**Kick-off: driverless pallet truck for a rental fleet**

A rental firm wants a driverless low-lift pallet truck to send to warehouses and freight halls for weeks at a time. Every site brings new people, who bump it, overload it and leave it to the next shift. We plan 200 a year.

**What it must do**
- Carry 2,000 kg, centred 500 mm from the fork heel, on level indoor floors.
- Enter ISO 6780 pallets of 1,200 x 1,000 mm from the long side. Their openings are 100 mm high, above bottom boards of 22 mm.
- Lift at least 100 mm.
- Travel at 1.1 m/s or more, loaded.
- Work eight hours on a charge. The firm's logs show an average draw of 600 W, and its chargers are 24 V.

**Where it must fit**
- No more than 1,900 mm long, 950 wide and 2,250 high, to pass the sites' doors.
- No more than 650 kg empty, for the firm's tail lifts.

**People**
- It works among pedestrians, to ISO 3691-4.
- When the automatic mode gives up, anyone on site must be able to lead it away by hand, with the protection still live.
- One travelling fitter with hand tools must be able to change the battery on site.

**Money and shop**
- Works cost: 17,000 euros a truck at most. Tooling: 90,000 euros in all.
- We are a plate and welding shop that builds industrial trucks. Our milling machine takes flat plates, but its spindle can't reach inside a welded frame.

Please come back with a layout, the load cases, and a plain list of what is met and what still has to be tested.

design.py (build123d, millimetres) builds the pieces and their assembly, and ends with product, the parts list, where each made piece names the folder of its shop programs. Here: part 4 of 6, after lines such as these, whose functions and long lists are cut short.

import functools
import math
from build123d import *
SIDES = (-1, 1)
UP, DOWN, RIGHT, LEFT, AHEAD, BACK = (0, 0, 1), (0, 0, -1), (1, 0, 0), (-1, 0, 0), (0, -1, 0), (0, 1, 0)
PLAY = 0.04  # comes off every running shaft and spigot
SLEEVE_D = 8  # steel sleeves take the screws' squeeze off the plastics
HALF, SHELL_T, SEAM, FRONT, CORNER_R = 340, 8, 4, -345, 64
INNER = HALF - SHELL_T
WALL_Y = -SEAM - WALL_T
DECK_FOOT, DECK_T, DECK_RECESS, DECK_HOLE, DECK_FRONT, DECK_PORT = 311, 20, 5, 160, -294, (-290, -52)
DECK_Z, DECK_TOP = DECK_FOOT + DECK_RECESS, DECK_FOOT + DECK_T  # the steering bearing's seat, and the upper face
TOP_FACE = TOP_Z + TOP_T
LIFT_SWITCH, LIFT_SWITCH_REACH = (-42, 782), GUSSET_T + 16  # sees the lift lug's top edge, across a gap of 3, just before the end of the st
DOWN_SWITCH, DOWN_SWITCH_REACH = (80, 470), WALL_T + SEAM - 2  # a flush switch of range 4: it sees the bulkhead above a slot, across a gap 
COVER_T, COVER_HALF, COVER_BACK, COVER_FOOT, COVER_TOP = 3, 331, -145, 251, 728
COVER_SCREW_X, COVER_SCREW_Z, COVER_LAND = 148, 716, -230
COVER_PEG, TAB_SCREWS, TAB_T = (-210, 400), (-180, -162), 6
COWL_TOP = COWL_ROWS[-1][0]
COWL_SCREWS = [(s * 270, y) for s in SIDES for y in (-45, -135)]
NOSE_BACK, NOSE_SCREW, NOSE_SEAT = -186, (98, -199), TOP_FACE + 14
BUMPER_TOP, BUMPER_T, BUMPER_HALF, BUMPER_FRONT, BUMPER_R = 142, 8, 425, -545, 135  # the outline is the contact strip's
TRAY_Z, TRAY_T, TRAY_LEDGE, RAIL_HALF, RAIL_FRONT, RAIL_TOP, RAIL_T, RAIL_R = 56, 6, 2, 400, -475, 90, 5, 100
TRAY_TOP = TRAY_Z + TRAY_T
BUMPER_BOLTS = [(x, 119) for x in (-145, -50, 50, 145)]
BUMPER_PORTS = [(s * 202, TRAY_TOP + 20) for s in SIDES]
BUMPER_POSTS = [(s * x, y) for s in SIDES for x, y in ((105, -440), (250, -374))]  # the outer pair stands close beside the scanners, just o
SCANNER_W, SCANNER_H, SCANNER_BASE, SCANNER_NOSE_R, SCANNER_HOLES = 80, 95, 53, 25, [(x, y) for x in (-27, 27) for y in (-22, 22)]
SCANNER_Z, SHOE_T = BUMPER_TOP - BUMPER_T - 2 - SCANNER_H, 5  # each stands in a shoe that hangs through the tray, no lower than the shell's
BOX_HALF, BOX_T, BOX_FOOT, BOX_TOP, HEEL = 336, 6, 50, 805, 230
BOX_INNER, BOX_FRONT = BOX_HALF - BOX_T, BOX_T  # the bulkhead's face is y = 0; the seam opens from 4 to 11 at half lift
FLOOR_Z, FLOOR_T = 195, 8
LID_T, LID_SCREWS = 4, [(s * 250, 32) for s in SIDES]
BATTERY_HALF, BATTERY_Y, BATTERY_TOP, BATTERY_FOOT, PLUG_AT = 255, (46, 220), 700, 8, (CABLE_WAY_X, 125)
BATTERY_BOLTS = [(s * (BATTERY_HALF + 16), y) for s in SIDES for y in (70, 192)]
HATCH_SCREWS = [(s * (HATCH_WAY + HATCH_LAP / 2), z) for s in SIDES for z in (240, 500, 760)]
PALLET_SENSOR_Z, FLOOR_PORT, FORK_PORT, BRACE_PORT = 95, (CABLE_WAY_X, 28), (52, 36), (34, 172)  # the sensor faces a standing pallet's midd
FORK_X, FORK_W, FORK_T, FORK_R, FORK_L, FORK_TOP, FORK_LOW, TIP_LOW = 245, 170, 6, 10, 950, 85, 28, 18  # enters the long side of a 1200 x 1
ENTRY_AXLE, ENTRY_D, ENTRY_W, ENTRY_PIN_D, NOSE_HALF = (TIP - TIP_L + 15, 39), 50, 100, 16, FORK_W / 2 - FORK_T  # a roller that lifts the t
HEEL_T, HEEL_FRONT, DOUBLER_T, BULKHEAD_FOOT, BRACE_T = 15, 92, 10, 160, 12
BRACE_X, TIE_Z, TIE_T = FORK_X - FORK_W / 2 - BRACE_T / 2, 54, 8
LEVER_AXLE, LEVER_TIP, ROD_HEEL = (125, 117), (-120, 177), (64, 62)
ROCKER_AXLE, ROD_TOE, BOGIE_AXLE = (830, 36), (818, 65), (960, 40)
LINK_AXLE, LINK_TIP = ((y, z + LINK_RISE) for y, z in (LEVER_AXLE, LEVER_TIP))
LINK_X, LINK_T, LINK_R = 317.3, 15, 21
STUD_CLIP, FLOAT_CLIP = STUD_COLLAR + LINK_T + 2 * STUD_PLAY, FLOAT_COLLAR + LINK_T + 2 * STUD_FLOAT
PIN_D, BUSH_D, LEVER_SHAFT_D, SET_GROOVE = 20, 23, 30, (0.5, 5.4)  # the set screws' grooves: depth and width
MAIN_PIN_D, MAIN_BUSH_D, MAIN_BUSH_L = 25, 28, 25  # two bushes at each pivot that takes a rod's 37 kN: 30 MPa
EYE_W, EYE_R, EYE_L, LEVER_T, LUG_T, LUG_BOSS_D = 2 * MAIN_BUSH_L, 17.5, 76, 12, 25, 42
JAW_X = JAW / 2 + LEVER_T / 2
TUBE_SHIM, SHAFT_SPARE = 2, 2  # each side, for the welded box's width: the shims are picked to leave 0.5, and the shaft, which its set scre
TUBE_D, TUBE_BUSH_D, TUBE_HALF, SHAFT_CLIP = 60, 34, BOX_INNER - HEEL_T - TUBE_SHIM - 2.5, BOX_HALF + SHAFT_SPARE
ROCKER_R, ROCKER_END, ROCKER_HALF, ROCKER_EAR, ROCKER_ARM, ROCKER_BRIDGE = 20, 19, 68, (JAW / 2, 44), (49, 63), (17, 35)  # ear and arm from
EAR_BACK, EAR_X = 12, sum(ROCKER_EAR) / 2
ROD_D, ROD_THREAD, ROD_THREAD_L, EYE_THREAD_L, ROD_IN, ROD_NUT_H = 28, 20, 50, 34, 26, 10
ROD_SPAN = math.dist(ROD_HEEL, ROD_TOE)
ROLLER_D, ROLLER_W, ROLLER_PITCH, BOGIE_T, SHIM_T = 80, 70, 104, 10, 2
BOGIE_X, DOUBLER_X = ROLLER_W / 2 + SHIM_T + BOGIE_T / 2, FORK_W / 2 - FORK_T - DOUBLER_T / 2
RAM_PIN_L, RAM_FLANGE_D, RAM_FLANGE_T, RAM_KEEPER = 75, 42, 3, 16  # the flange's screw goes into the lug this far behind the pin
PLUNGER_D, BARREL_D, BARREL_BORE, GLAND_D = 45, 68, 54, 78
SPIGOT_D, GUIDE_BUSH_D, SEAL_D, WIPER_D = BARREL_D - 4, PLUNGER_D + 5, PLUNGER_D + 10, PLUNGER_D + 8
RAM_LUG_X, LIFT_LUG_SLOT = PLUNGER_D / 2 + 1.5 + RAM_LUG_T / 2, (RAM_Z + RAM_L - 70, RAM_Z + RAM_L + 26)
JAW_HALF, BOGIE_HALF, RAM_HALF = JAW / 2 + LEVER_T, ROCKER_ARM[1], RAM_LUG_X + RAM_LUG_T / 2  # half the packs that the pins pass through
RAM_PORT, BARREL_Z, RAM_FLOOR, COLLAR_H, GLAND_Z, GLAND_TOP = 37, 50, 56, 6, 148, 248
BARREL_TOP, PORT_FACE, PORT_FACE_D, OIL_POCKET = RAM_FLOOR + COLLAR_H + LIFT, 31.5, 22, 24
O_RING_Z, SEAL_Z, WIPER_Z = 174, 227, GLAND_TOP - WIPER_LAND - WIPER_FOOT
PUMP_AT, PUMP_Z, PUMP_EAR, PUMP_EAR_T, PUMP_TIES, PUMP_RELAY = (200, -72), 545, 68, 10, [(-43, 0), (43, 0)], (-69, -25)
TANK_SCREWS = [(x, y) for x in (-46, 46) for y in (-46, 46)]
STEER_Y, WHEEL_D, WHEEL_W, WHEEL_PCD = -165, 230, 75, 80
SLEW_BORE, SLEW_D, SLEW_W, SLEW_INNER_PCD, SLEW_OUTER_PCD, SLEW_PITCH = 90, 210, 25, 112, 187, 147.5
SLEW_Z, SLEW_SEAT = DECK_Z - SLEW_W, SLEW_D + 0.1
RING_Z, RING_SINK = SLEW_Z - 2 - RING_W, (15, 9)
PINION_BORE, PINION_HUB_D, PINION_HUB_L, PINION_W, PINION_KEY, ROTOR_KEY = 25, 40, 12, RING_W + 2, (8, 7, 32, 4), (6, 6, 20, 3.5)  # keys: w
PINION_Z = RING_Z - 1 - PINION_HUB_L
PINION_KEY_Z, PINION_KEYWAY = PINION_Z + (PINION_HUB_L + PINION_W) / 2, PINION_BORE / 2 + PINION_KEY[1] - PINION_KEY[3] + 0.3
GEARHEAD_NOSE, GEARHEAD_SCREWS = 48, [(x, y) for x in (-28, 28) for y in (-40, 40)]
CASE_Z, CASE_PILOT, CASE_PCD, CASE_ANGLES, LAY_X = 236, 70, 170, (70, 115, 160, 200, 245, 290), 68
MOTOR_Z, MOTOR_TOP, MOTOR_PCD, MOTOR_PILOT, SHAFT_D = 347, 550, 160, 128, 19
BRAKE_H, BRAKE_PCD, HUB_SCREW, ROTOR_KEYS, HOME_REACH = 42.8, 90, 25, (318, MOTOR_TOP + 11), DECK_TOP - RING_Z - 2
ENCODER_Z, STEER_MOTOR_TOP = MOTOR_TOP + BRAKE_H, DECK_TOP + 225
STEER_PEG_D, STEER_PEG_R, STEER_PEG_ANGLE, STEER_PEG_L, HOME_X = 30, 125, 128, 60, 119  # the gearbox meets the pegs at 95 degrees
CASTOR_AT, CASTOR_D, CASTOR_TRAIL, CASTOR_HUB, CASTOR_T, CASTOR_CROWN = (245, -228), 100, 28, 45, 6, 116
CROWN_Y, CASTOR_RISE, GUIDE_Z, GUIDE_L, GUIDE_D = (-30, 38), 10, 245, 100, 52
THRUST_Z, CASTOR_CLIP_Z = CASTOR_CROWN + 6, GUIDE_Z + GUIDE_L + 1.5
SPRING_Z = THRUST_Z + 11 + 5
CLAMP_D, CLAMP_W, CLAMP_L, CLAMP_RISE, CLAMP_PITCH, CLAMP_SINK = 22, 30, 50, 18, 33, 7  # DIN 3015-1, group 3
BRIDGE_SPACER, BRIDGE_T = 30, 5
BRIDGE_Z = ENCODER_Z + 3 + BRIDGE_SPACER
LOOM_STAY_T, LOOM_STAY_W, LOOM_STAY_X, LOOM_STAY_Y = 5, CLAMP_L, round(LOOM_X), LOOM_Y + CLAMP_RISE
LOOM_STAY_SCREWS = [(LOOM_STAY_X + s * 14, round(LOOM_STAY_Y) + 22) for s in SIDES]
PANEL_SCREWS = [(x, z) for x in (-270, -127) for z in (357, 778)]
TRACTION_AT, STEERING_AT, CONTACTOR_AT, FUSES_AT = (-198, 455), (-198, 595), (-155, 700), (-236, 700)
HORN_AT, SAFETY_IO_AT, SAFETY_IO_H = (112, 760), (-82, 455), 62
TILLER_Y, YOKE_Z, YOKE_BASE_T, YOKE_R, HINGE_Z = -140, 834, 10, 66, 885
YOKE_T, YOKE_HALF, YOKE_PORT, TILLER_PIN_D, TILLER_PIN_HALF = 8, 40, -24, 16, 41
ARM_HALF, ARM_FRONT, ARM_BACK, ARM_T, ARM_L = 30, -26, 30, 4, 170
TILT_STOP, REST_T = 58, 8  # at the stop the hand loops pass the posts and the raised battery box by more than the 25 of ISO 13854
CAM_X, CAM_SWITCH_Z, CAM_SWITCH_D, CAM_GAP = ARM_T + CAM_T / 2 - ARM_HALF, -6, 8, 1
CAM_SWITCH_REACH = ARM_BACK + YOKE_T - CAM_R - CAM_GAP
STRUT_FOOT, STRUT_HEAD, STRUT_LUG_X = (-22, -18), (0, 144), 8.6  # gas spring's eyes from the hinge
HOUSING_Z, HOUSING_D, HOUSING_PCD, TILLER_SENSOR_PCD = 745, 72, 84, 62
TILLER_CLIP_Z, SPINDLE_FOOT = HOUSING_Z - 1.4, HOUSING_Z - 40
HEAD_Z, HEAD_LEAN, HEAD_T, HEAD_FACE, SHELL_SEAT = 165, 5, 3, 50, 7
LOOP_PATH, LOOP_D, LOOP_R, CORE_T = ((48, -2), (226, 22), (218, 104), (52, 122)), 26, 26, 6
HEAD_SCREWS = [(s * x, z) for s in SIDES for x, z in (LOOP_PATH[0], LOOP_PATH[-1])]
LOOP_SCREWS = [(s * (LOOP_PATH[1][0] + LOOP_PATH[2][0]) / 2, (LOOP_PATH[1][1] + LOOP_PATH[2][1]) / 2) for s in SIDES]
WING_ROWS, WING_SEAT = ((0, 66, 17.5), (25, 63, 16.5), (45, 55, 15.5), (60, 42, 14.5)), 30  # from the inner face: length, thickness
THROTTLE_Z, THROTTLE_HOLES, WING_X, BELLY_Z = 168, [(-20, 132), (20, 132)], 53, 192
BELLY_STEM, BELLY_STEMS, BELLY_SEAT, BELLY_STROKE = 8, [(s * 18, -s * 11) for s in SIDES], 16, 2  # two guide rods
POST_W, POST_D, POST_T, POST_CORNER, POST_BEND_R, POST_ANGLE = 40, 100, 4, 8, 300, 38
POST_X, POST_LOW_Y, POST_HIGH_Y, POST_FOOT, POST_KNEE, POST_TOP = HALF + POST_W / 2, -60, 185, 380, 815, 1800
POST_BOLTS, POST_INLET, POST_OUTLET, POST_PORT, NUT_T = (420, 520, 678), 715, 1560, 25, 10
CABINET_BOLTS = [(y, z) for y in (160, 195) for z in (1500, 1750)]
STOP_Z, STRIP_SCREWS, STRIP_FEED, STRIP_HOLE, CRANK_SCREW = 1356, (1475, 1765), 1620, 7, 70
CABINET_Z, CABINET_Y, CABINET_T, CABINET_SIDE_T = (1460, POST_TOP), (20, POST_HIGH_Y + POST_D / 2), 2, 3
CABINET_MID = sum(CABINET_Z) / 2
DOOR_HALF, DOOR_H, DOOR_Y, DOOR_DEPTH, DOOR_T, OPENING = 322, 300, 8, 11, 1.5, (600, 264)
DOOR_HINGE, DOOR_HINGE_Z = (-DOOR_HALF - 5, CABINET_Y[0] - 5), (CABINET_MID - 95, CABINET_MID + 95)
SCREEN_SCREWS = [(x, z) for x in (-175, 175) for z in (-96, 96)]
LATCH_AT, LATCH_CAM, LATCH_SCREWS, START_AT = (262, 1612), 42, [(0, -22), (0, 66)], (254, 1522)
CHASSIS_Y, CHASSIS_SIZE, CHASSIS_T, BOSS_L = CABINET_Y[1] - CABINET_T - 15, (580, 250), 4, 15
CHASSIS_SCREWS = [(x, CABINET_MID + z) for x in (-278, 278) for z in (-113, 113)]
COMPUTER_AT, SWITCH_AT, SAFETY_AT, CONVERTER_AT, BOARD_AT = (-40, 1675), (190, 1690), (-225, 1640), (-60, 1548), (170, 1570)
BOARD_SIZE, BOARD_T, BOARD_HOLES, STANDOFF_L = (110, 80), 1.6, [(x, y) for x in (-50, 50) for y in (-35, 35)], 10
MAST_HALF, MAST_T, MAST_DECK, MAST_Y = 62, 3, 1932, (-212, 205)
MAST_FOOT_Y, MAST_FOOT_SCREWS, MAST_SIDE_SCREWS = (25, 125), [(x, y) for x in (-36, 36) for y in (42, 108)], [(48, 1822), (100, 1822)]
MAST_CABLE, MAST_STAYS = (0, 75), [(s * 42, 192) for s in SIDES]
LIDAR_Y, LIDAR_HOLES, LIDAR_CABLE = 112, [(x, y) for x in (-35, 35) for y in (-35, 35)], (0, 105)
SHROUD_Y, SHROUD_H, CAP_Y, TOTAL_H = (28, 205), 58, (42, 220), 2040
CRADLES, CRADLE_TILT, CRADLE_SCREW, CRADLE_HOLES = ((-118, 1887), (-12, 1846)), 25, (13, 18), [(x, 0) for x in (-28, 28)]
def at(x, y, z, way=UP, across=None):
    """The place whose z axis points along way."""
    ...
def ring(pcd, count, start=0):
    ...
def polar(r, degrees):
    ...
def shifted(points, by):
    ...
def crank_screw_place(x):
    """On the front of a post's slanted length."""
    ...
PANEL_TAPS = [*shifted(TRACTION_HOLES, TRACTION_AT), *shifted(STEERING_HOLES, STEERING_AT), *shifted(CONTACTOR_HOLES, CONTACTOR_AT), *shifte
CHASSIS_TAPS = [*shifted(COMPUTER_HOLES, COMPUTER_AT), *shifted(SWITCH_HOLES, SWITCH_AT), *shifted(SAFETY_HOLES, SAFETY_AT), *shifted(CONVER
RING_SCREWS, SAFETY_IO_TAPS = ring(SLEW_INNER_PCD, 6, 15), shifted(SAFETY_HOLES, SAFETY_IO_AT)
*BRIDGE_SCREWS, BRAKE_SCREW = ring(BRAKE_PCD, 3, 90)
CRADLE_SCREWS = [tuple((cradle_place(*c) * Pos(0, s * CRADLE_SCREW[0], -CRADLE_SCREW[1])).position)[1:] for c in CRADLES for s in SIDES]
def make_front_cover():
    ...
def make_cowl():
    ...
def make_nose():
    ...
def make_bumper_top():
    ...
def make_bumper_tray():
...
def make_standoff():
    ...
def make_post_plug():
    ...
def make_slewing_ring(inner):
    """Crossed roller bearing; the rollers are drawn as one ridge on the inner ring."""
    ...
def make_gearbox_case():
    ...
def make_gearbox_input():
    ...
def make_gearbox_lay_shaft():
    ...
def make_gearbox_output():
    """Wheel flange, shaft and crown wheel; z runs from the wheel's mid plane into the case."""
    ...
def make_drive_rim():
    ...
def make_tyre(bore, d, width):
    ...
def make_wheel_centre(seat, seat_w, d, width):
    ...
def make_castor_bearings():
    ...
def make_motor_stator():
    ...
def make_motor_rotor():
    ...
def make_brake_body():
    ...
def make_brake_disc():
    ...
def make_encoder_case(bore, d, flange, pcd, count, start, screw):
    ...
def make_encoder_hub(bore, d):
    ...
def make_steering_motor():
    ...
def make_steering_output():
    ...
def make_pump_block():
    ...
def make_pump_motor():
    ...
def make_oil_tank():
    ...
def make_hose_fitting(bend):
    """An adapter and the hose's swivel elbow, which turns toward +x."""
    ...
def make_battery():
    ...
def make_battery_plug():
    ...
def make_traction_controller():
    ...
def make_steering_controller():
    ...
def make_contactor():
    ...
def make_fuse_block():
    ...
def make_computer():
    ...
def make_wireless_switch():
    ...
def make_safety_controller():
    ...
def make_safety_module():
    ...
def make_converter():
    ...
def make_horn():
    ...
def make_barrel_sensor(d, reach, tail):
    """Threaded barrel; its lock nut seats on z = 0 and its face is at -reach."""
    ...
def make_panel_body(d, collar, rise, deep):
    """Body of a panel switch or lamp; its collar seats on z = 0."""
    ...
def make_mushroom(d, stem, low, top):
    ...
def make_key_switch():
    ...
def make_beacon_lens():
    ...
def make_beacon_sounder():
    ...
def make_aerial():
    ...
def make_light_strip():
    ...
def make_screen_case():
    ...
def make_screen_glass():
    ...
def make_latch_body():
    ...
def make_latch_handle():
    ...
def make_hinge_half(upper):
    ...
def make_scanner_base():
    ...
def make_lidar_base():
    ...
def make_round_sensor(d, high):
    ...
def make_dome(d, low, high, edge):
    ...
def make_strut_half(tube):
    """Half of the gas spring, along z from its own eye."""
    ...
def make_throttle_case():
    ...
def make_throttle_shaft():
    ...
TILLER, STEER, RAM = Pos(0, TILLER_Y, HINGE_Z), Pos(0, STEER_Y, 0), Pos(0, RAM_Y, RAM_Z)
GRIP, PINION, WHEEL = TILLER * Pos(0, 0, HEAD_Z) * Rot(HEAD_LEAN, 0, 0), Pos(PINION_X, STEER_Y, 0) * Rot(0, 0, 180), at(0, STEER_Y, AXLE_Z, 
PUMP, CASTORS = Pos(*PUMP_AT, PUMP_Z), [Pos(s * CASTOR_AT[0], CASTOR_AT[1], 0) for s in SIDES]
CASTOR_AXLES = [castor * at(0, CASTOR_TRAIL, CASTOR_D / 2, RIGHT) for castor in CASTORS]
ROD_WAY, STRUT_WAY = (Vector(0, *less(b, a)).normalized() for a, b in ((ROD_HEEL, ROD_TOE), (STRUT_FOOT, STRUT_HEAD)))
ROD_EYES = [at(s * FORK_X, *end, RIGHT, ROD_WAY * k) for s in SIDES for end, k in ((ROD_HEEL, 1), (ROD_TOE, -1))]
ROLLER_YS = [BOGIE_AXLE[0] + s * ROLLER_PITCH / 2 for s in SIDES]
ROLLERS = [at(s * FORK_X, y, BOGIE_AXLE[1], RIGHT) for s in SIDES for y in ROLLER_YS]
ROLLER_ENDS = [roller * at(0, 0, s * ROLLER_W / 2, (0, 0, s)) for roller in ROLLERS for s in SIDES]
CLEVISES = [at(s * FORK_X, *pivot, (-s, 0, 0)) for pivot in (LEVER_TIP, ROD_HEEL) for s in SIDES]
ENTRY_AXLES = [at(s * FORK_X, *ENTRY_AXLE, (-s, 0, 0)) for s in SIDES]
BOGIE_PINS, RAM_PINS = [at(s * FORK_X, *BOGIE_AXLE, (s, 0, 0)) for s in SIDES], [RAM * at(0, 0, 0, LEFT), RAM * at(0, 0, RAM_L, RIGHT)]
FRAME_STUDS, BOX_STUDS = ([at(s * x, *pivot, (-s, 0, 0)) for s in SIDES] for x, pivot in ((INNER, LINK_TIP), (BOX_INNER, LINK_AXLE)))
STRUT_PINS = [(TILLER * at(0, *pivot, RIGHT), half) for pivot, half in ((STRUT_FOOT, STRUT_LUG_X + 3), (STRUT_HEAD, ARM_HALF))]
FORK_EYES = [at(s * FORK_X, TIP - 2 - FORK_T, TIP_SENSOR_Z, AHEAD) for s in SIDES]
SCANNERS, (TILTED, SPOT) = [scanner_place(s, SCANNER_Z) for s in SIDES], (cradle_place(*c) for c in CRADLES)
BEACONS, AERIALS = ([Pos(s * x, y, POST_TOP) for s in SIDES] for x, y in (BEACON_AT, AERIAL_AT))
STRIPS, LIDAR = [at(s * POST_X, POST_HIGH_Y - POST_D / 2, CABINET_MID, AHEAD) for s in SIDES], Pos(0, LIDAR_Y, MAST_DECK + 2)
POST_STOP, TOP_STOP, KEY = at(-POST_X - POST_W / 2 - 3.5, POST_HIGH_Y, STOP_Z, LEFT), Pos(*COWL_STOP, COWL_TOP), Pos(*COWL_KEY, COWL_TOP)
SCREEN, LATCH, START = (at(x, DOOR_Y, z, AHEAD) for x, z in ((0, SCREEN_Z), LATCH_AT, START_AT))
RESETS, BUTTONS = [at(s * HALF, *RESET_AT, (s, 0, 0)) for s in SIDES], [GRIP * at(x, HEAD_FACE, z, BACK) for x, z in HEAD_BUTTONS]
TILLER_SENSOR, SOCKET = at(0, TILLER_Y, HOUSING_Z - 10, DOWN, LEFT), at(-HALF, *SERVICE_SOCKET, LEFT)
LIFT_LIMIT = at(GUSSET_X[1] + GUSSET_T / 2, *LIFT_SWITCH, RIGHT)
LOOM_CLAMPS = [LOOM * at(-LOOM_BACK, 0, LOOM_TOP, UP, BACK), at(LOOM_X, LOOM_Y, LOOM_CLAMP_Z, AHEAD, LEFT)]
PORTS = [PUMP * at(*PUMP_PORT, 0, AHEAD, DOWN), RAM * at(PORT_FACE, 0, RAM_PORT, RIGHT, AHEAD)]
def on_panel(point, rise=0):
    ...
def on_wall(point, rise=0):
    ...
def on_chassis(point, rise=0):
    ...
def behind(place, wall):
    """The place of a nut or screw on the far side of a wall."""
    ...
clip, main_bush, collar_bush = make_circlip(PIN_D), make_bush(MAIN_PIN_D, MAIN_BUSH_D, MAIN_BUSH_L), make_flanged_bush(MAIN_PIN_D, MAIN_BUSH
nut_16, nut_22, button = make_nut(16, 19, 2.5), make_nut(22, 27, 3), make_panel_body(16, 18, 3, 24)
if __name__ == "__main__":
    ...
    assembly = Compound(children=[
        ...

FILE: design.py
        SOCKET * make_panel_body(18, 26, 5, 30),  # Service socket-1
        behind(SOCKET, SHELL_T) * make_nut(18, 24, 4),  # Socket nut-1

        Location() * make_front_cover(),  # Front cover-1
        Location() * make_cowl(),  # Cowl-1
        Location() * make_nose(),  # Nose-1
        *[at(s * COVER_SCREW_X, COVER_LAND, COVER_SCREW_Z, AHEAD) * make_button_screw(6, 10) for s in SIDES],  # Cover screw
        *[at(s * HALF, *COVER_PEG, (s, 0, 0)) * make_button_screw(6, 16) for s in SIDES],  # Cover side screw
        *[Pos(x, y, COWL_TOP) * make_button_screw(6, 12) for x, y in COWL_SCREWS],  # Cowl screw
        *[Pos(s * NOSE_SCREW[0], NOSE_SCREW[1], NOSE_SEAT) * make_button_screw(6, 25) for s in SIDES],  # Nose screw
        *[place * make_sleeve(6.2, SLEEVE_D, COVER_T) for place in (*[at(s * COVER_SCREW_X, COVER_LAND, COVER_SCREW_Z, BACK) for s in SIDES], *[Pos(x, y, TOP_FACE) for x, y in COWL_SCREWS])],  # Cover sleeve
        *[Pos(s * NOSE_SCREW[0], NOSE_SCREW[1], TOP_FACE) * make_sleeve(6.2, SLEEVE_D, NOSE_SEAT - TOP_FACE) for s in SIDES],  # Nose sleeve
        TOP_STOP * make_panel_body(22, 29.5, 11, 47),  # Stop switch-1
        TOP_STOP * make_mushroom(40, 20, 11, 39),  # Stop button-1
        KEY * make_key_switch(),  # Key switch-1
        *[behind(place, COVER_T) * nut_22 for place in (TOP_STOP, KEY)],  # Cowl nut

        Pos(0, 0, TRAY_Z) * make_bumper_tray(),  # Bumper tray-1
        Pos(0, 0, TRAY_TOP) * make_bumper_rail(),  # Bumper rail-1
        Pos(0, FRONT, 0) * make_bumper_back(),  # Bumper back-1
        *[Pos(x, y, TRAY_TOP) * make_bumper_post() for x, y in BUMPER_POSTS],  # Bumper post
        *[place * make_scanner_shoe() for place in SCANNERS],  # Scanner shoe
        Pos(0, 0, BUMPER_TOP - BUMPER_T) * make_bumper_top(),  # Bumper top-1
        Pos(0, 0, BUMPER_TOP - BUMPER_T) * make_contact_strip(),  # Contact strip-1
        *[Pos(x, y, BUMPER_TOP) * make_sunk_screw(8, 20) for x, y in BUMPER_POSTS],  # Bumper top screw
        *[at(x, FRONT - BUMPER_T, z, AHEAD) * make_cap_screw(8, 16) for x, z in BUMPER_BOLTS],  # Bumper bolt
        *[place * make_scanner_base() for place in SCANNERS],  # Safety scanner
        *[place * make_dome(SCANNER_W - 6, SCANNER_BASE, SCANNER_H, 4) for place in SCANNERS],  # Safety scanner window
        *[behind(place * Pos(x, y, 0), SHOE_T) * make_sunk_screw(5, 12) for place in SCANNERS for x, y in SCANNER_HOLES],  # Scanner screw

        Location() * make_battery_box(),  # Battery box-1
        Location() * make_bulkhead(),  # Bulkhead-1
        Pos(0, 0, FLOOR_Z) * make_battery_floor(),  # Battery floor-1
        *[Pos(s * RAM_LUG_X, 0, 0) * make_lift_lug() for s in SIDES],  # Lift lug
        *[Pos(s * (BOX_INNER - HEEL_T / 2), 0, 0) * make_heel_plate() for s in SIDES],  # Heel plate
        *[Pos(s * FORK_X, 0, 0) * make_fork() for s in SIDES],  # Fork
        *[Pos(s * FORK_X + t * DOUBLER_X, 0, 0) * make_fork_doubler() for s in SIDES for t in SIDES],  # Fork doubler
        *[Pos(s * FORK_X, 0, 0) * make_fork_nose() for s in SIDES],  # Fork nose
        *[Pos(s * FORK_X, 0, FORK_TOP - FORK_T) * make_fork_tip() for s in SIDES],  # Fork tip
        *[Pos(s * BRACE_X, 0, 0) * make_fork_brace() for s in SIDES],  # Fork brace
        Pos(0, 0, TIE_Z) * make_fork_tie(),  # Fork tie-1
        *[place * make_entry_axle() for place in ENTRY_AXLES],  # Entry axle
        *[place * Pos(0, 0, NOSE_HALF + 0.45) * make_circlip(ENTRY_PIN_D) for place in ENTRY_AXLES],  # Entry circlip
        *[place * make_entry_roller() for place in ENTRY_AXLES],  # Entry roller
        Pos(0, HEEL, 0) * make_battery_hatch(),  # Battery hatch-1
        *[at(x, HEEL + BOX_T, z, BACK) * make_sunk_screw(6, 16) for x, z in HATCH_SCREWS],  # Hatch screw
        Pos(0, 0, BOX_TOP) * make_battery_lid(),  # Battery lid-1
        *[Pos(x, y, BOX_TOP + LID_T) * make_button_screw(6, 10) for x, y in LID_SCREWS],  # Lid screw
        Location() * make_battery(),  # Battery-1
        Pos(*PLUG_AT, BATTERY_TOP) * make_battery_plug(),  # Battery plug-1
        *[Pos(x, y, FLOOR_Z + FLOOR_T + BATTERY_FOOT) * make_cap_screw(8, 16) for x, y in BATTERY_BOLTS],  # Battery bolt
        *[place * make_barrel_sensor(18, FORK_T, 36) for place in FORK_EYES],  # Fork tip sensor
        at(0, HEEL - BOX_T, PALLET_SENSOR_Z, AHEAD) * make_barrel_sensor(18, FORK_T, 36),  # Pallet sensor-1

        at(0, *LEVER_AXLE, RIGHT) * make_torque_tube(),  # Torque tube-1
        *[Pos(s * FORK_X + t * JAW_X, *LEVER_AXLE) * make_lever_plate() for s in SIDES for t in SIDES],  # Lever plate
        *[at(s * TUBE_HALF, *LEVER_AXLE, (s, 0, 0)) * make_flanged_bush(LEVER_SHAFT_D, TUBE_BUSH_D, 26, 42) for s in SIDES],  # Tube bush
        *[at(s * (BOX_INNER - HEEL_T), *LEVER_AXLE, (-s, 0, 0)) * make_sleeve(LEVER_SHAFT_D + 0.1, 42, TUBE_SHIM) for s in SIDES],  # Tube shim
        at(0, *LEVER_AXLE, RIGHT) * make_lever_shaft(),  # Lever shaft-1
        *[at(s * (SHAFT_CLIP + 0.05), *LEVER_AXLE, (s, 0, 0)) * make_circlip(LEVER_SHAFT_D) for s in SIDES],  # Lever shaft circlip

        *[at(s * (BOX_INNER - HEEL_T / 2), LEVER_AXLE[0] - (LEVER_SHAFT_D - PLAY) / 2 - 16, LEVER_AXLE[1], AHEAD) * make_set_screw(8, 16) for s in SIDES],  # Heel set screw
        *[Pos(s * LINK_X, *LINK_AXLE) * make_upper_link() for s in SIDES],  # Upper link
        *[at(s * LINK_X, *pivot, RIGHT) * make_bush(PIN_D, BUSH_D, LINK_T) for s in SIDES for pivot in (LINK_TIP, LINK_AXLE)],  # Link bush
        *[place * Pos(0, 0, z + 0.05) * clip for places, z in ((FRAME_STUDS, FLOAT_CLIP), (BOX_STUDS, STUD_CLIP)) for place in places],  # Stud circlip
        *[place * make_clevis_pin() for place in CLEVISES],  # Clevis pin
        *[place * Pos(0, 0, JAW_HALF + 0.45) * make_circlip(MAIN_PIN_D) for place in CLEVISES],  # Clevis circlip
        *[eye * at(ROD_SPAN / 2, 0, 0, RIGHT) * make_push_rod() for eye in ROD_EYES[::2]],  # Push rod
        *[eye * make_rod_eye() for eye in ROD_EYES[::2]],  # Rod eye
        *[eye * make_toe_eye() for eye in ROD_EYES[1::2]],  # Toe eye
        *[eye * Pos(0, 0, t * MAIN_BUSH_L / 2) * main_bush for eye in ROD_EYES for t in SIDES],  # Eye bush
        *[eye * at(EYE_L, 0, 0, RIGHT, UP) * make_nut(ROD_THREAD, 30, ROD_NUT_H) for eye in ROD_EYES[::2]],  # Rod nut
        *[eye * at(EYE_L, 0, 0, RIGHT, UP) * make_nut(ROD_THREAD, 30, ROD_NUT_H) for eye in ROD_EYES[1::2]],  # Toe nut
        *[Pos(s * FORK_X, *ROCKER_AXLE) * make_rocker() for s in SIDES],  # Rocker
        *[at(s * FORK_X + t * (ROCKER_HALF - MAIN_BUSH_L / 2), *ROCKER_AXLE, RIGHT) * main_bush for s in SIDES for t in SIDES],  # Rocker bush
        *[at(s * FORK_X, *ROD_TOE, RIGHT) * make_toe_pin() for s in SIDES],  # Toe pin
        *[at(s * FORK_X + t * EAR_X, ROD_TOE[0] + MAIN_PIN_D / 2 - SET_GROOVE[0] + 10, ROD_TOE[1], BACK) * make_set_screw(5, 10) for s in SIDES for t in SIDES],  # Toe set screw
        *[at(s * FORK_X, *ROCKER_AXLE, RIGHT) * make_rocker_shaft() for s in SIDES],  # Rocker shaft
        *[at(s * FORK_X + t * DOUBLER_X, ROCKER_AXLE[0] - MAIN_PIN_D / 2 + SET_GROOVE[0] - 10, ROCKER_AXLE[1], AHEAD) * make_set_screw(5, 10) for s in SIDES for t in SIDES],  # Shaft set screw
        *[Pos(s * FORK_X + t * BOGIE_X, *BOGIE_AXLE) * make_bogie_plate() for s in SIDES for t in SIDES],  # Bogie plate
        *[at(s * FORK_X + t * BOGIE_X, *BOGIE_AXLE, RIGHT) * make_bush(PIN_D, BUSH_D, BOGIE_T) for s in SIDES for t in SIDES],  # Bogie bush
        *[at(s * FORK_X + t * ROCKER_ARM[0], *BOGIE_AXLE, (-t, 0, 0)) * make_sleeve(PIN_D + 0.1, 28, 1) for s in SIDES for t in SIDES],  # Bogie shim
        *[place * make_bogie_pin() for place in BOGIE_PINS],  # Bogie pin
        *[place * Pos(0, 0, BOGIE_HALF + 0.45) * clip for place in BOGIE_PINS],  # Bogie circlip
        *[place * make_roller_axle() for place in ROLLERS],  # Roller axle
        *[Pos(s * FORK_X + t * BOGIE_X, y, BOGIE_AXLE[1] + PIN_D / 2 - SET_GROOVE[0] + 10) * make_set_screw(5, 10) for s in SIDES for y in ROLLER_YS for t in SIDES],  # Axle set screw
        *[place * make_wheel_centre(46.98, 14, 60, ROLLER_W) for place in ROLLERS],  # Load roller
        *[place * make_tyre(60, ROLLER_D, ROLLER_W) for place in ROLLERS],  # Load roller tyre
        *[place * Pos(0, 0, -14) * make_sleeve(28.6, 47, 14) for place in ROLLER_ENDS],  # Roller bearing outer ring
        *[place * Pos(0, 0, -14) * make_sleeve(PIN_D, 28.6, 14) for place in ROLLER_ENDS],  # Roller bearing inner ring
        *[place * make_sleeve(PIN_D + 0.05, 28, SHIM_T) for place in ROLLER_ENDS],  # Roller shim

        RAM * make_cylinder_base(),  # Cylinder base-1
        RAM * make_cylinder_barrel(),  # Cylinder barrel-1
        RAM * make_cylinder_gland(),  # Cylinder gland-1
        RAM * make_plunger(),  # Plunger-1
        RAM * Pos(0, 0, O_RING_Z) * make_o_ring(),  # Gland O-ring-1
        RAM * Pos(0, 0, BARREL_TOP + 21) * make_bush(PLUNGER_D, GUIDE_BUSH_D, 40),  # Guide bush-1
        RAM * Pos(0, 0, SEAL_Z + 1) * make_rod_seal(),  # Rod seal-1
        RAM * Pos(0, 0, WIPER_Z) * make_wiper(),  # Wiper-1
        *[place * make_bush(PIN_D, BUSH_D, 30) for place in RAM_PINS],  # Cylinder bush
        *[place * make_cylinder_pin() for place in RAM_PINS],  # Cylinder pin
        *[place * at(RAM_KEEPER, 0, -RAM_HALF - RAM_FLANGE_T, DOWN) * make_cap_screw(5, 12) for place in RAM_PINS],  # Cylinder pin screw
        PUMP * make_pump_block(),  # Pump block-1
        PUMP * make_pump_motor(),  # Pump motor-1
        *[PUMP * Pos(x, y, 165) * make_cap_screw(6, 150) for x, y in PUMP_TIES],  # Pump motor bolt
        PUMP * make_oil_tank(),  # Oil tank-1
        *[PUMP * at(x, y, -28, DOWN) * make_cap_screw(6, 12) for x, y in TANK_SCREWS],  # Tank screw
        *[at(PUMP_AT[0] + s * PUMP_EAR, WALL_Y - PUMP_EAR_T, PUMP_Z, AHEAD) * make_cap_screw(10, 20) for s in SIDES],  # Pump bolt
        PORTS[0] * make_hose_fitting(90),  # Pump hose fitting-1
        PORTS[1] * make_hose_fitting(45),  # Cylinder hose fitting-1
        LIFT_LIMIT * make_barrel_sensor(12, LIFT_SWITCH_REACH, 21),  # Lift limit switch-1
        on_wall(DOWN_SWITCH) * make_barrel_sensor(12, DOWN_SWITCH_REACH, 28),  # Forks-down switch-1

        STEER * Pos(0, 0, SLEW_Z) * make_slewing_ring(False),  # Steering bearing outer ring-1
        STEER * Pos(0, 0, SLEW_Z) * make_slewing_ring(True),  # Steering bearing inner ring-1
        *[STEER * at(x, y, SLEW_Z + 8.6, DOWN) * make_cap_screw(8, 30) for x, y in ring(SLEW_OUTER_PCD, 12, 15)],  # Bearing screw
        STEER * Pos(0, 0, RING_Z) * make_ring_gear(),  # Ring gear-1
        *[STEER * at(x, y, RING_Z + RING_SINK[1], DOWN) * make_cap_screw(8, 30) for x, y in RING_SCREWS],  # Ring gear screw
        STEER * make_gearbox_case(),  # Gearbox case-1
        STEER * make_gearbox_input(),  # Gearbox input-1
        STEER * Pos(LAY_X, 0, 0) * make_gearbox_lay_shaft(),  # Gearbox lay shaft-1
        WHEEL * make_gearbox_output(),  # Gearbox output-1
        *[STEER * at(*polar(CASE_PCD / 2, a), CASE_Z, DOWN) * make_cap_screw(10, 50) for a in CASE_ANGLES],  # Gearbox bolt
        WHEEL * make_drive_rim(),  # Drive wheel-1
        WHEEL * make_tyre(190, WHEEL_D, WHEEL_W),  # Drive tyre-1
        *[WHEEL * at(x, y, 8, DOWN) * make_cap_screw(12, 30) for x, y in ring(WHEEL_PCD, 5)],  # Wheel bolt
        STEER * Pos(0, 0, DECK_Z) * make_motor_adapter(),  # Motor adapter-1
        *[STEER * Pos(x, y, DECK_Z + 10) * make_cap_screw(8, 30) for x, y in ring(SLEW_INNER_PCD, 6, 45)],  # Adapter screw
        STEER * make_motor_stator(),  # Traction motor stator-1
        STEER * make_motor_rotor(),  # Traction motor rotor-1
        *[STEER * Pos(x, y, MOTOR_Z + 10) * make_cap_screw(8, 20) for x, y in ring(MOTOR_PCD, 4, 45)],  # Motor screw
        *[STEER * Pos(SHAFT_D / 2 - ROTOR_KEY[3], 0, z) * make_key(*ROTOR_KEY[:3]) for z in ROTOR_KEYS],  # Rotor key
        STEER * Pos(0, 0, MOTOR_TOP) * make_brake_body(),  # Brake body-1
        STEER * Pos(0, 0, MOTOR_TOP) * make_brake_disc(),  # Brake disc-1
        STEER * Pos(0, 0, ENCODER_Z) * make_encoder_case(10, 58, 103, BRAKE_PCD, 3, 90, 5),  # Traction encoder-1
        STEER * Pos(0, 0, ENCODER_Z) * make_encoder_hub(10, 58),  # Traction encoder hub-1
        *[place * at(0, -d / 2 - 4, HUB_SCREW, AHEAD) * make_set_screw(3, 4) for place, d in ((STEER * Pos(0, 0, ENCODER_Z), 10), (TILLER_SENSOR, 20 - PLAY))],  # Hub set screw
        STEER * Pos(*BRAKE_SCREW, ENCODER_Z + 3) * make_cap_screw(5, 55),  # Brake screw-1
        *[STEER * Pos(x, y, ENCODER_Z + 3) * make_sleeve(5.3, 10, BRIDGE_SPACER) for x, y in BRIDGE_SCREWS],  # Bridge spacer
        STEER * Pos(0, 0, BRIDGE_Z) * make_loom_bridge(),  # Loom bridge-1
        *[STEER * Pos(x, y, BRIDGE_Z + BRIDGE_T) * make_cap_screw(5, 90) for x, y in BRIDGE_SCREWS],  # Bridge screw
        Pos(LOOM_STAY_X, 0, 0) * make_loom_stay(),  # Loom stay-1
        *[Pos(x, y, DECK_TOP + LOOM_STAY_T) * make_cap_screw(6, 16) for x, y in LOOM_STAY_SCREWS],  # Loom stay screw
        *[place * Rot(0, turn, 0) * make_clamp_half() for place in LOOM_CLAMPS for turn in (180, 0)],  # Loom clamp half
        *[place * Pos(s * CLAMP_PITCH / 2, 0, CLAMP_RISE - CLAMP_SINK) * make_cap_screw(6, 35) for place in LOOM_CLAMPS for s in SIDES],  # Loom clamp screw
        PINION * make_steering_motor(),  # Steering motor-1
        PINION * make_steering_output(),  # Steering motor shaft-1
        *[PINION * Pos(x, y, DECK_TOP + 10) * make_cap_screw(6, 20) for x, y in GEARHEAD_SCREWS],  # Steering motor screw
        PINION * Pos(PINION_BORE / 2 - PINION_KEY[3], 0, PINION_KEY_Z) * make_key(*PINION_KEY[:3]),  # Pinion key-1
        PINION * Pos(0, 0, PINION_Z) * make_steering_pinion(),  # Steering pinion-1
        PINION * Pos(0, 0, PINION_Z - 3) * make_sleeve(11, 34, 3),  # Pinion washer-1
        PINION * at(0, 0, PINION_Z - 3, DOWN) * make_cap_screw(10, 20),  # Pinion screw-1
        Pos(HOME_X, STEER_Y, DECK_TOP) * make_barrel_sensor(12, HOME_REACH, 13),  # Steering home switch-1

        *[castor * at(0, 0, z, way) * collar_bush for castor in CASTORS for z, way in ((GUIDE_Z, DOWN), (GUIDE_Z + GUIDE_L, UP))],  # Castor bush
        *[castor * make_castor_spindle() for castor in CASTORS],  # Castor spindle
        *[castor * Pos(0, 0, CASTOR_CROWN) * make_castor_crown() for castor in CASTORS],  # Castor crown
        *[castor * Pos(s * (CASTOR_HUB + CASTOR_T) / 2, 0, 0) * make_castor_cheek() for castor in CASTORS for s in SIDES],  # Castor cheek
        *[castor * Pos(0, 0, CASTOR_CLIP_Z + 0.05) * make_circlip(25) for castor in CASTORS],  # Castor circlip
        *[castor * Pos(0, 0, THRUST_Z) * make_thrust_ring(0) for castor in CASTORS],  # Thrust bearing shaft washer
        *[castor * Pos(0, 0, THRUST_Z) * make_thrust_ring(1) for castor in CASTORS],  # Thrust bearing housing washer
        *[castor * Pos(0, 0, SPRING_Z - 5) * make_spring_seat() for castor in CASTORS],  # Spring seat
        *[castor * Pos(0, 0, SPRING_Z) * make_castor_spring() for castor in CASTORS],  # Castor spring
        *[axle * Pos(0, 0, -CASTOR_HUB / 2 - CASTOR_T) * make_castor_axle() for axle in CASTOR_AXLES],  # Castor axle
        *[axle * Pos(0, 0, CASTOR_HUB / 2 + CASTOR_T) * make_sleeve(13, 24, 2.5) for axle in CASTOR_AXLES],  # Castor washer
        *[axle * Pos(0, 0, CASTOR_HUB / 2 + CASTOR_T + 2.5) * make_nut(12, 18, 14.4) for axle in CASTOR_AXLES],  # Castor nut
        *[axle * make_castor_bearings() for axle in CASTOR_AXLES],  # Castor wheel bearings
        *[axle * make_wheel_centre(35, 11, 82, 40) for axle in CASTOR_AXLES],  # Castor wheel
        *[axle * make_tyre(82, CASTOR_D, 40) for axle in CASTOR_AXLES],  # Castor tyre

        Pos(0, WALL_Y, 0) * make_controller_panel(),  # Controller panel-1
        *[on_panel(point) * make_cap_screw(8, 16) for point in PANEL_SCREWS],  # Controller panel screw
        on_panel(TRACTION_AT) * make_traction_controller(),  # Traction controller-1
        on_panel(STEERING_AT) * make_steering_controller(),  # Steering controller-1
        on_panel(CONTACTOR_AT) * make_contactor(),  # Contactor-1
        on_panel(FUSES_AT) * make_fuse_block(),  # Fuse block-1
        *[on_panel(point, 5) * make_cap_screw(6, 12) for point in PANEL_TAPS],  # Controller screw
        on_wall(HORN_AT) * make_horn(),  # Horn-1
        on_wall(HORN_AT, 3) * make_cap_screw(8, 12),  # Horn screw-1
        on_wall(SAFETY_IO_AT) * make_safety_module(),  # Safety module-1
        *[on_wall(point, 3) * make_button_screw(4, 10) for point in SAFETY_IO_TAPS],  # Safety module screw

        Pos(0, TILLER_Y, 0) * make_tiller_housing(),  # Tiller housing-1
        *[Pos(x, TILLER_Y + y, TOP_FACE) * make_sunk_screw(6, 20) for x, y in ring(HOUSING_PCD, 4, 45)],  # Housing screw
        *[Pos(0, TILLER_Y, z) * make_sleeve(33.6, 52, 15) for z in (HOUSING_Z, TOP_FACE - 16)],  # Tiller bearing outer ring
        *[Pos(0, TILLER_Y, z) * make_sleeve(25, 33.6, 15) for z in (HOUSING_Z, TOP_FACE - 16)],  # Tiller bearing inner ring
        Pos(0, TILLER_Y, 0) * make_bearing_spacer(),  # Bearing spacer-1
        Pos(0, TILLER_Y, 0) * make_tiller_spindle(),  # Tiller spindle-1
        Pos(0, TILLER_Y, TILLER_CLIP_Z + 0.05) * make_circlip(25),  # Spindle circlip-1
        TILLER_SENSOR * make_encoder_case(20, 50, HOUSING_D, TILLER_SENSOR_PCD, 2, 0, 4),  # Tiller encoder-1
        TILLER_SENSOR * make_encoder_hub(20, 50),  # Tiller encoder hub-1
        *[TILLER_SENSOR * Pos(x, y, -10) * make_sleeve(4.2, 8, 10) for x, y in ring(TILLER_SENSOR_PCD, 2)],  # Encoder spacer
        *[TILLER_SENSOR * Pos(x, y, 3) * make_cap_screw(4, 20) for x, y in ring(TILLER_SENSOR_PCD, 2)],  # Encoder screw
        Pos(0, TILLER_Y, YOKE_Z) * make_yoke_base(),  # Yoke base-1
        *[TILLER * Pos(s * (YOKE_HALF - YOKE_T / 2), 0, 0) * make_yoke_cheek() for s in SIDES],  # Yoke cheek
        TILLER * Pos(0, ARM_BACK + YOKE_T, 0) * make_yoke_back(),  # Yoke back-1
        *[TILLER * Pos(s * STRUT_LUG_X, 0, 0) * make_strut_lug() for s in SIDES],  # Strut lug
        *[TILLER * Pos(s * (YOKE_HALF - YOKE_T - REST_T / 2), 0, 0) * make_arm_rest() for s in SIDES],  # Arm rest
        *[TILLER * at(s * (ARM_HALF + 5.5), 0, 0, RIGHT) * make_bush(TILLER_PIN_D, 18, 10) for s in SIDES],  # Yoke bush
        TILLER * at(CAM_X, ARM_BACK + YOKE_T, CAM_SWITCH_Z, BACK) * make_barrel_sensor(CAM_SWITCH_D, CAM_SWITCH_REACH, 20.5),  # Tiller switch-1
        TILLER * make_tiller_arm(),  # Tiller arm-1
        TILLER * Pos(CAM_X, 0, 0) * make_tiller_cam(),  # Tiller cam-1
        TILLER * at(0, 0, 0, RIGHT) * make_tiller_pin(),  # Tiller pin-1
        TILLER * at(CAM_X, -(TILLER_PIN_D - PLAY) / 2 - 8, 0, AHEAD) * make_set_screw(5, 8),  # Pin set screw-1
        TILLER * at(TILLER_PIN_HALF + 0.45, 0, 0, RIGHT) * make_circlip(TILLER_PIN_D),  # Tiller circlip-1
        TILLER * at(0, *STRUT_FOOT, STRUT_WAY) * make_strut_half(False),  # Gas spring rod-1
        TILLER * at(0, *STRUT_HEAD, -STRUT_WAY) * make_strut_half(True),  # Gas spring tube-1
        STRUT_PINS[0][0] * make_small_pin(STRUT_PINS[0][1]),  # Strut foot pin-1
        STRUT_PINS[1][0] * make_small_pin(STRUT_PINS[1][1]),  # Strut head pin-1
        *[place * Pos(0, 0, half + 0.32) * make_e_clip() for place, half in STRUT_PINS],  # Strut clip
        GRIP * make_head_core(),  # Head core-1
        GRIP * make_front_shell(),  # Front shell-1
        GRIP * make_rear_shell(),  # Rear shell-1
        *[GRIP * behind(place, 0) * make_insert() for place, _, _ in head_bosses(1)],  # Shell insert
        *[GRIP * at(x, -SHELL_SEAT, z, AHEAD) * make_cap_screw(5, 16) for x, z in (*HEAD_SCREWS, *LOOP_SCREWS)],  # Shell screw
        *[place * button for place in BUTTONS],  # Tiller button
        *[behind(place, HEAD_T) * nut_16 for place in BUTTONS],  # Tiller button nut
        GRIP * make_throttle_case(),  # Accelerator-1
        GRIP * at(0, 0, THROTTLE_Z, RIGHT) * make_throttle_shaft(),  # Accelerator shaft-1
        GRIP * Pos(0, 0, BELLY_Z) * make_belly_plunger(),  # Belly switch plunger-1
        *[GRIP * at(x, -CORE_T / 2, z, AHEAD) * make_button_screw(4, 12) for x, z in THROTTLE_HOLES],  # Accelerator screw
        *[GRIP * at(s * WING_X, 0, THROTTLE_Z, (s, 0, 0)) * make_throttle_wing() for s in SIDES],  # Throttle wing
        *[GRIP * at(s * (WING_X + WING_SEAT), 0, THROTTLE_Z, (s, 0, 0)) * make_cap_screw(4, 16) for s in SIDES],  # Wing screw
        GRIP * Pos(0, 0, BELLY_Z) * make_belly_pad(),  # Belly pad-1
        *[GRIP * Pos(x, y, BELLY_Z + BELLY_SEAT) * make_cap_screw(4, 12) for x, y in BELLY_STEMS],  # Belly screw

        Pos(-POST_X, 0, 0) * make_left_post(),  # Left post-1
        Pos(POST_X, 0, 0) * make_right_post(),  # Right post-1
        *[Pos(s * (HALF + POST_T + NUT_T / 2), POST_LOW_Y, 0) * make_nut_bar() for s in SIDES],  # Nut bar
        *[Pos(s * (HALF + POST_T + NUT_T / 2), 0, 0) * make_nut_plate() for s in SIDES],  # Nut plate
        *[at(s * POST_X, y, z, way) * make_post_plug() for s in SIDES for y, z, way in ((POST_LOW_Y, POST_FOOT, DOWN), (POST_HIGH_Y, POST_TOP, UP))],  # Post plug
        *[at(s * INNER, POST_LOW_Y, z, (-s, 0, 0)) * make_cap_screw(10, 25) for s in SIDES for z in POST_BOLTS],  # Post bolt
        *[crank_screw_place(s * POST_X) * make_button_screw(6, 10) for s in SIDES],  # Crank screw
        Pos(-POST_X, POST_HIGH_Y, STOP_Z) * make_stop_collar(),  # Stop collar-1
        *[at(-POST_X, POST_HIGH_Y + s * (POST_D / 2 + 6), STOP_Z, (0, s, 0)) * make_button_screw(4, 12) for s in SIDES],  # Collar screw
        POST_STOP * make_panel_body(16, 20, 5, 28),  # Post stop switch-1
        POST_STOP * make_mushroom(30, 14, 5, 27),  # Post stop button-1
        behind(POST_STOP, 3.5) * nut_16,  # Post stop nut-1
        *[place * make_light_strip() for place in STRIPS],  # Light strip
        *[place * Pos(0, z - CABINET_MID, 4) * make_button_screw(4, 10) for place in STRIPS for z in STRIP_SCREWS],  # Strip screw

        Location() * make_cabinet_wrap(),  # Cabinet wrap-1
        *[Pos(s * (HALF - CABINET_SIDE_T / 2), 0, 0) * make_cabinet_side() for s in SIDES],  # Cabinet side
        Pos(0, CABINET_Y[0] + CABINET_T, CABINET_MID) * make_cabinet_front(),  # Cabinet front-1
        *[at(s * (HALF - CABINET_SIDE_T), y, z, (-s, 0, 0)) * make_cap_screw(8, 16) for s in SIDES for y, z in CABINET_BOLTS],  # Cabinet bolt
        *[Pos(*DOOR_HINGE, z) * make_hinge_half(False) for z in DOOR_HINGE_Z],  # Hinge pin half
        *[Pos(*DOOR_HINGE, z) * make_hinge_half(True) for z in DOOR_HINGE_Z],  # Hinge cap half
        Pos(0, DOOR_Y, CABINET_MID) * make_door(),  # Door-1
        SCREEN * make_screen_case(),  # Touch screen-1
        SCREEN * Pos(0, 0, 6) * make_screen_glass(),  # Screen glass-1
        *[behind(SCREEN * Pos(x, y, 0), DOOR_T) * make_button_screw(4, 6) for x, y in SCREEN_SCREWS],  # Screen screw
        LATCH * make_latch_body(),  # Latch body-1
        LATCH * make_latch_handle(),  # Latch handle-1
        *[behind(LATCH * Pos(x, y, 0), DOOR_T) * make_clinch_nut() for x, y in LATCH_SCREWS],  # Latch nut
        *[LATCH * Pos(x, y, 4) * make_button_screw(4, 10) for x, y in LATCH_SCREWS],  # Latch screw
        *[place * button for place in (START, *RESETS)],  # Cabinet button
        *[behind(place, wall) * nut_16 for place, wall in ((START, DOOR_T), *[(reset, CABINET_SIDE_T) for reset in RESETS])],  # Cabinet button nut
        *[place * make_panel_body(22, 62, 44, 20) for place in BEACONS],  # Beacon
        *[place * make_beacon_lens() for place in BEACONS],  # Beacon lens
        BEACONS[0] * make_beacon_sounder(),  # Beacon sounder-1
        *[behind(place, CABINET_T) * nut_22 for place in BEACONS],  # Beacon nut
        *[place * make_aerial() for place in AERIALS],  # Aerial
        *[behind(place, CABINET_T) * nut_16 for place in AERIALS],  # Aerial nut
        *[at(x, CHASSIS_Y, z, BACK) * make_panel_boss() for x, z in CHASSIS_SCREWS],  # Panel boss
        Pos(0, CHASSIS_Y, 0) * make_cabinet_panel(),  # Cabinet panel-1
        *[on_chassis(point) * make_cap_screw(6, 16) for point in CHASSIS_SCREWS],  # Cabinet panel screw
        on_chassis(COMPUTER_AT) * make_computer(),  # Navigation computer-1
        on_chassis(SWITCH_AT) * make_wireless_switch(),  # Wireless switch-1
        on_chassis(SAFETY_AT) * make_safety_controller(),  # Safety controller-1
        on_chassis(CONVERTER_AT) * make_converter(),  # DC converter-1
        *[on_chassis(point, 3) * make_button_screw(4, 8) for point in CHASSIS_TAPS],  # Module screw
        *[on_chassis(point) * make_standoff() for point in shifted(BOARD_HOLES, BOARD_AT)],  # Standoff
        on_chassis(BOARD_AT, STANDOFF_L) * make_io_board(),  # IO board-1
        *[on_chassis(point, STANDOFF_L + BOARD_T) * make_cap_screw(3, 6) for point in shifted(BOARD_HOLES, BOARD_AT)],  # Board screw
        *[at(s * INNER, POST_LOW_Y, POST_INLET, (-s, 0, 0)) * make_cable_bush(POST_PORT, SHELL_T + POST_T) for s in SIDES],  # Inlet bush
        *[at(s * (HALF - CABINET_SIDE_T), POST_HIGH_Y, POST_OUTLET, (-s, 0, 0)) * make_cable_bush(POST_PORT, 7) for s in SIDES],  # Outlet bush
        at(*MAST_CABLE, POST_TOP - CABINET_T, DOWN) * make_cable_bush(POST_PORT, 7),  # Head bush-1
        Pos(*FLOOR_PORT, FLOOR_Z + FLOOR_T) * make_cable_bush(POST_PORT, FLOOR_T),  # Floor bush-1
        *[Pos(s * (FORK_X - FORK_PORT[0]), FORK_PORT[1], FORK_TOP) * make_cable_bush(10, FORK_T) for s in SIDES],  # Fork bush

        *[at(s * (BRACE_X - BRACE_T / 2), *BRACE_PORT, (-s, 0, 0)) * make_cable_bush(16, BRACE_T) for s in SIDES],  # Brace bush
        at(*DECK_PORT, DECK_FOOT, DOWN) * make_cable_bush(16, DECK_T),  # Deck bush-1
        *[at(x, FRONT - BUMPER_T, z, AHEAD) * make_cable_bush(16, BUMPER_T + SHELL_T) for x, z in BUMPER_PORTS],  # Bumper bush
        TILLER * at(0, ARM_BACK + YOKE_T, YOKE_PORT, BACK) * make_cable_bush(10, YOKE_T),  # Yoke cable bush-1

        Pos(0, 0, POST_TOP) * make_head_foot(),  # Head foot-1
        *[behind(Pos(x, y, POST_TOP), CABINET_T) * make_button_screw(5, 8) for x, y in MAST_FOOT_SCREWS],  # Head foot screw
        *[behind(Pos(x, y, POST_TOP), CABINET_T) * make_button_screw(6, 10) for x, y in MAST_STAYS],  # Stay screw
        Pos(0, 0, MAST_DECK) * make_head_deck(),  # Head deck-1
        *[Pos(s * (MAST_HALF - MAST_T / 2), 0, 0) * make_head_cheek() for s in SIDES],  # Head cheek
        *[at(s * MAST_HALF, y, z, (s, 0, 0)) * make_button_screw(5, 8) for s in SIDES for y, z in MAST_SIDE_SCREWS],  # Bracket screw
        *[at(s * MAST_HALF, y, z, (s, 0, 0)) * make_button_screw(4, 8) for s in SIDES for y, z in CRADLE_SCREWS],  # Cradle side screw
        *[place * make_sensor_cradle() for place in (TILTED, SPOT)],  # Sensor cradle
        *[behind(place * Pos(x, y, 0), 4) * make_cap_screw(5, 12) for place in (TILTED, SPOT) for x, y in CRADLE_HOLES],  # Cradle screw
        TILTED * make_round_sensor(88, 40),  # Obstacle lidar-1
        TILTED * make_dome(84, 40, 72, 18),  # Obstacle lidar window-1
        SPOT * make_round_sensor(68, 38),  # Spot lamp-1
        SPOT * make_dome(58, 38, 46, 6),  # Spot lamp lens-1
        *[Pos(x, y, POST_TOP) * make_head_stay() for x, y in MAST_STAYS],  # Head stay
        Pos(0, 0, MAST_DECK) * make_lidar_shroud(),  # Lidar shroud-1
        LIDAR * make_lidar_base(),  # Navigation lidar-1
        LIDAR * make_dome(86, 56, 96, 4),  # Navigation lidar window-1
        *[behind(LIDAR * Pos(x, y, 0), 2 + MAST_T) * make_cap_screw(5, 12) for x, y in LIDAR_HOLES],  # Lidar screw
        *[Pos(x, y, MAST_DECK + 2) * make_cap_post() for x, y in MAST_STAYS],  # Cap post
        Pos(0, 0, TOTAL_H - 5) * make_lidar_cap(),  # Lidar cap-1
        *[Pos(x, y, TOTAL_H) * make_sunk_screw(6, 16) for x, y in MAST_STAYS],  # Cap screw
    ])

    def copies(text, share=0, shares=1):
        """'Deck, Fork*2, Rod eye-3' as names of copies; with shares, one equal share of each kind."""
        names = []
        for name, _, count in (item.strip().partition("*") for item in text.split(",")):
            each = int(count or 0) // shares
            names += [f"{name}-{share * each + k + 1}" for k in range(each)] if count else [name if name[0] == "@" or name[-1].isdigit() else name + "-1"]
        return names

    def made(material, finish, names, **more):
        return {name: {"folder": name.lower().replace(" ", "_"), "material": material, "finish": finish, **more} for name in names.split(", ")}

    def standard(bought, names):
        return {name: {"bought": bought} for name in names.split(", ")}

    def unit(bought, *parts):
        """Each part: names, material, finish, grams and its threads."""
        return {name: {"bought": bought, "material": material, "finish": finish, "grams": grams, **({"threads": list(threads)} if threads else {})}
                for names, material, finish, grams, *threads in parts for name in names.split(", ")}

    def thread(male, d, pitch, start, end, x=0, y=0):
        return {"male": male, "d": d, "pitch": pitch, "from": [x, y, start], "to": [x, y, end]}

    def taps(d, pitch, start, end, points):
        return [thread(False, d, pitch, start, end, x, y) for x, y in points]

    def hub_thread(bore):
        return {"male": False, "d": 3, "pitch": 0.5, "from": [0, -bore / 2 - 4, HUB_SCREW], "to": [0, -bore / 2, HUB_SCREW]}

    S235, S355, C45, CHROME_MOLY, FREE_CUTTING, SHEET = "mild steel S235", "structural steel S355", "steel C45", "alloy steel 42CrMo4", "free-cutting steel 11SMnPb30", "steel DC01"
    GREY, BLACK, RED, ZINC = "#34363a paint", "#1c1c1e plastic", "#e8431c plastic", "zinc steel"
    PANEL_16, PANEL_22 = thread(True, 16, 1, -0.5, -14), thread(True, 22, 1.5, -0.5, -14)
    ROD_END = ROD_SPAN / 2 - EYE_L + ROD_IN
    pieces = {
        **made(S235, GREY, "Chassis shell, Frame wall, Top plate, Top gusset, Cover tab, Tiller stop, Castor guide, Bumper tray, Bumper rail, Bumper back, Bumper post, Bumper top, Scanner shoe, Loom stay, Loom bridge"),
        **made(S235, GREY, "Battery box, Bulkhead, Battery floor, Battery lid, Battery hatch, Fork tie, Left post, Right post, Nut bar, Nut plate, Cabinet side, Panel boss, Head deck, Head cheek, Head foot, Sensor cradle, Lidar cap"),
        **made(S235, GREY, "Tiller spindle, Yoke base, Yoke cheek, Yoke back, Strut lug, Arm rest, Tiller arm, Tiller cam"),
        **made(S355, GREY, "Deck, Lever lug, Lug boss, Cylinder lug, Link stud, Long link stud, Lift lug, Heel plate, Fork, Fork doubler, Fork nose, Fork tip, Torque tube, Lever plate, Upper link"),
        **made(CHROME_MOLY, GREY, "Rocker"),  # an investment casting, quenched and tempered to 32 HRC, its bores ground
        **made(S355, "blackened steel", "Steering stop"),
        **made(S355, GREY, "Fork brace, Head core, Bogie plate, Cylinder base, Castor crown, Castor cheek, Castor spindle"),
        **made(S355, GREY, "Cylinder barrel", threads=[thread(True, BARREL_D, 2, GLAND_Z - 2, GLAND_Z + 16)]),
        **made(SHEET, GREY, "Cabinet wrap, Cabinet front, Door, Lidar shroud"),
        **made(C45, "blackened steel", "Cylinder gland", threads=[thread(False, BARREL_D, 2, GLAND_Z, GLAND_Z + 17)]),
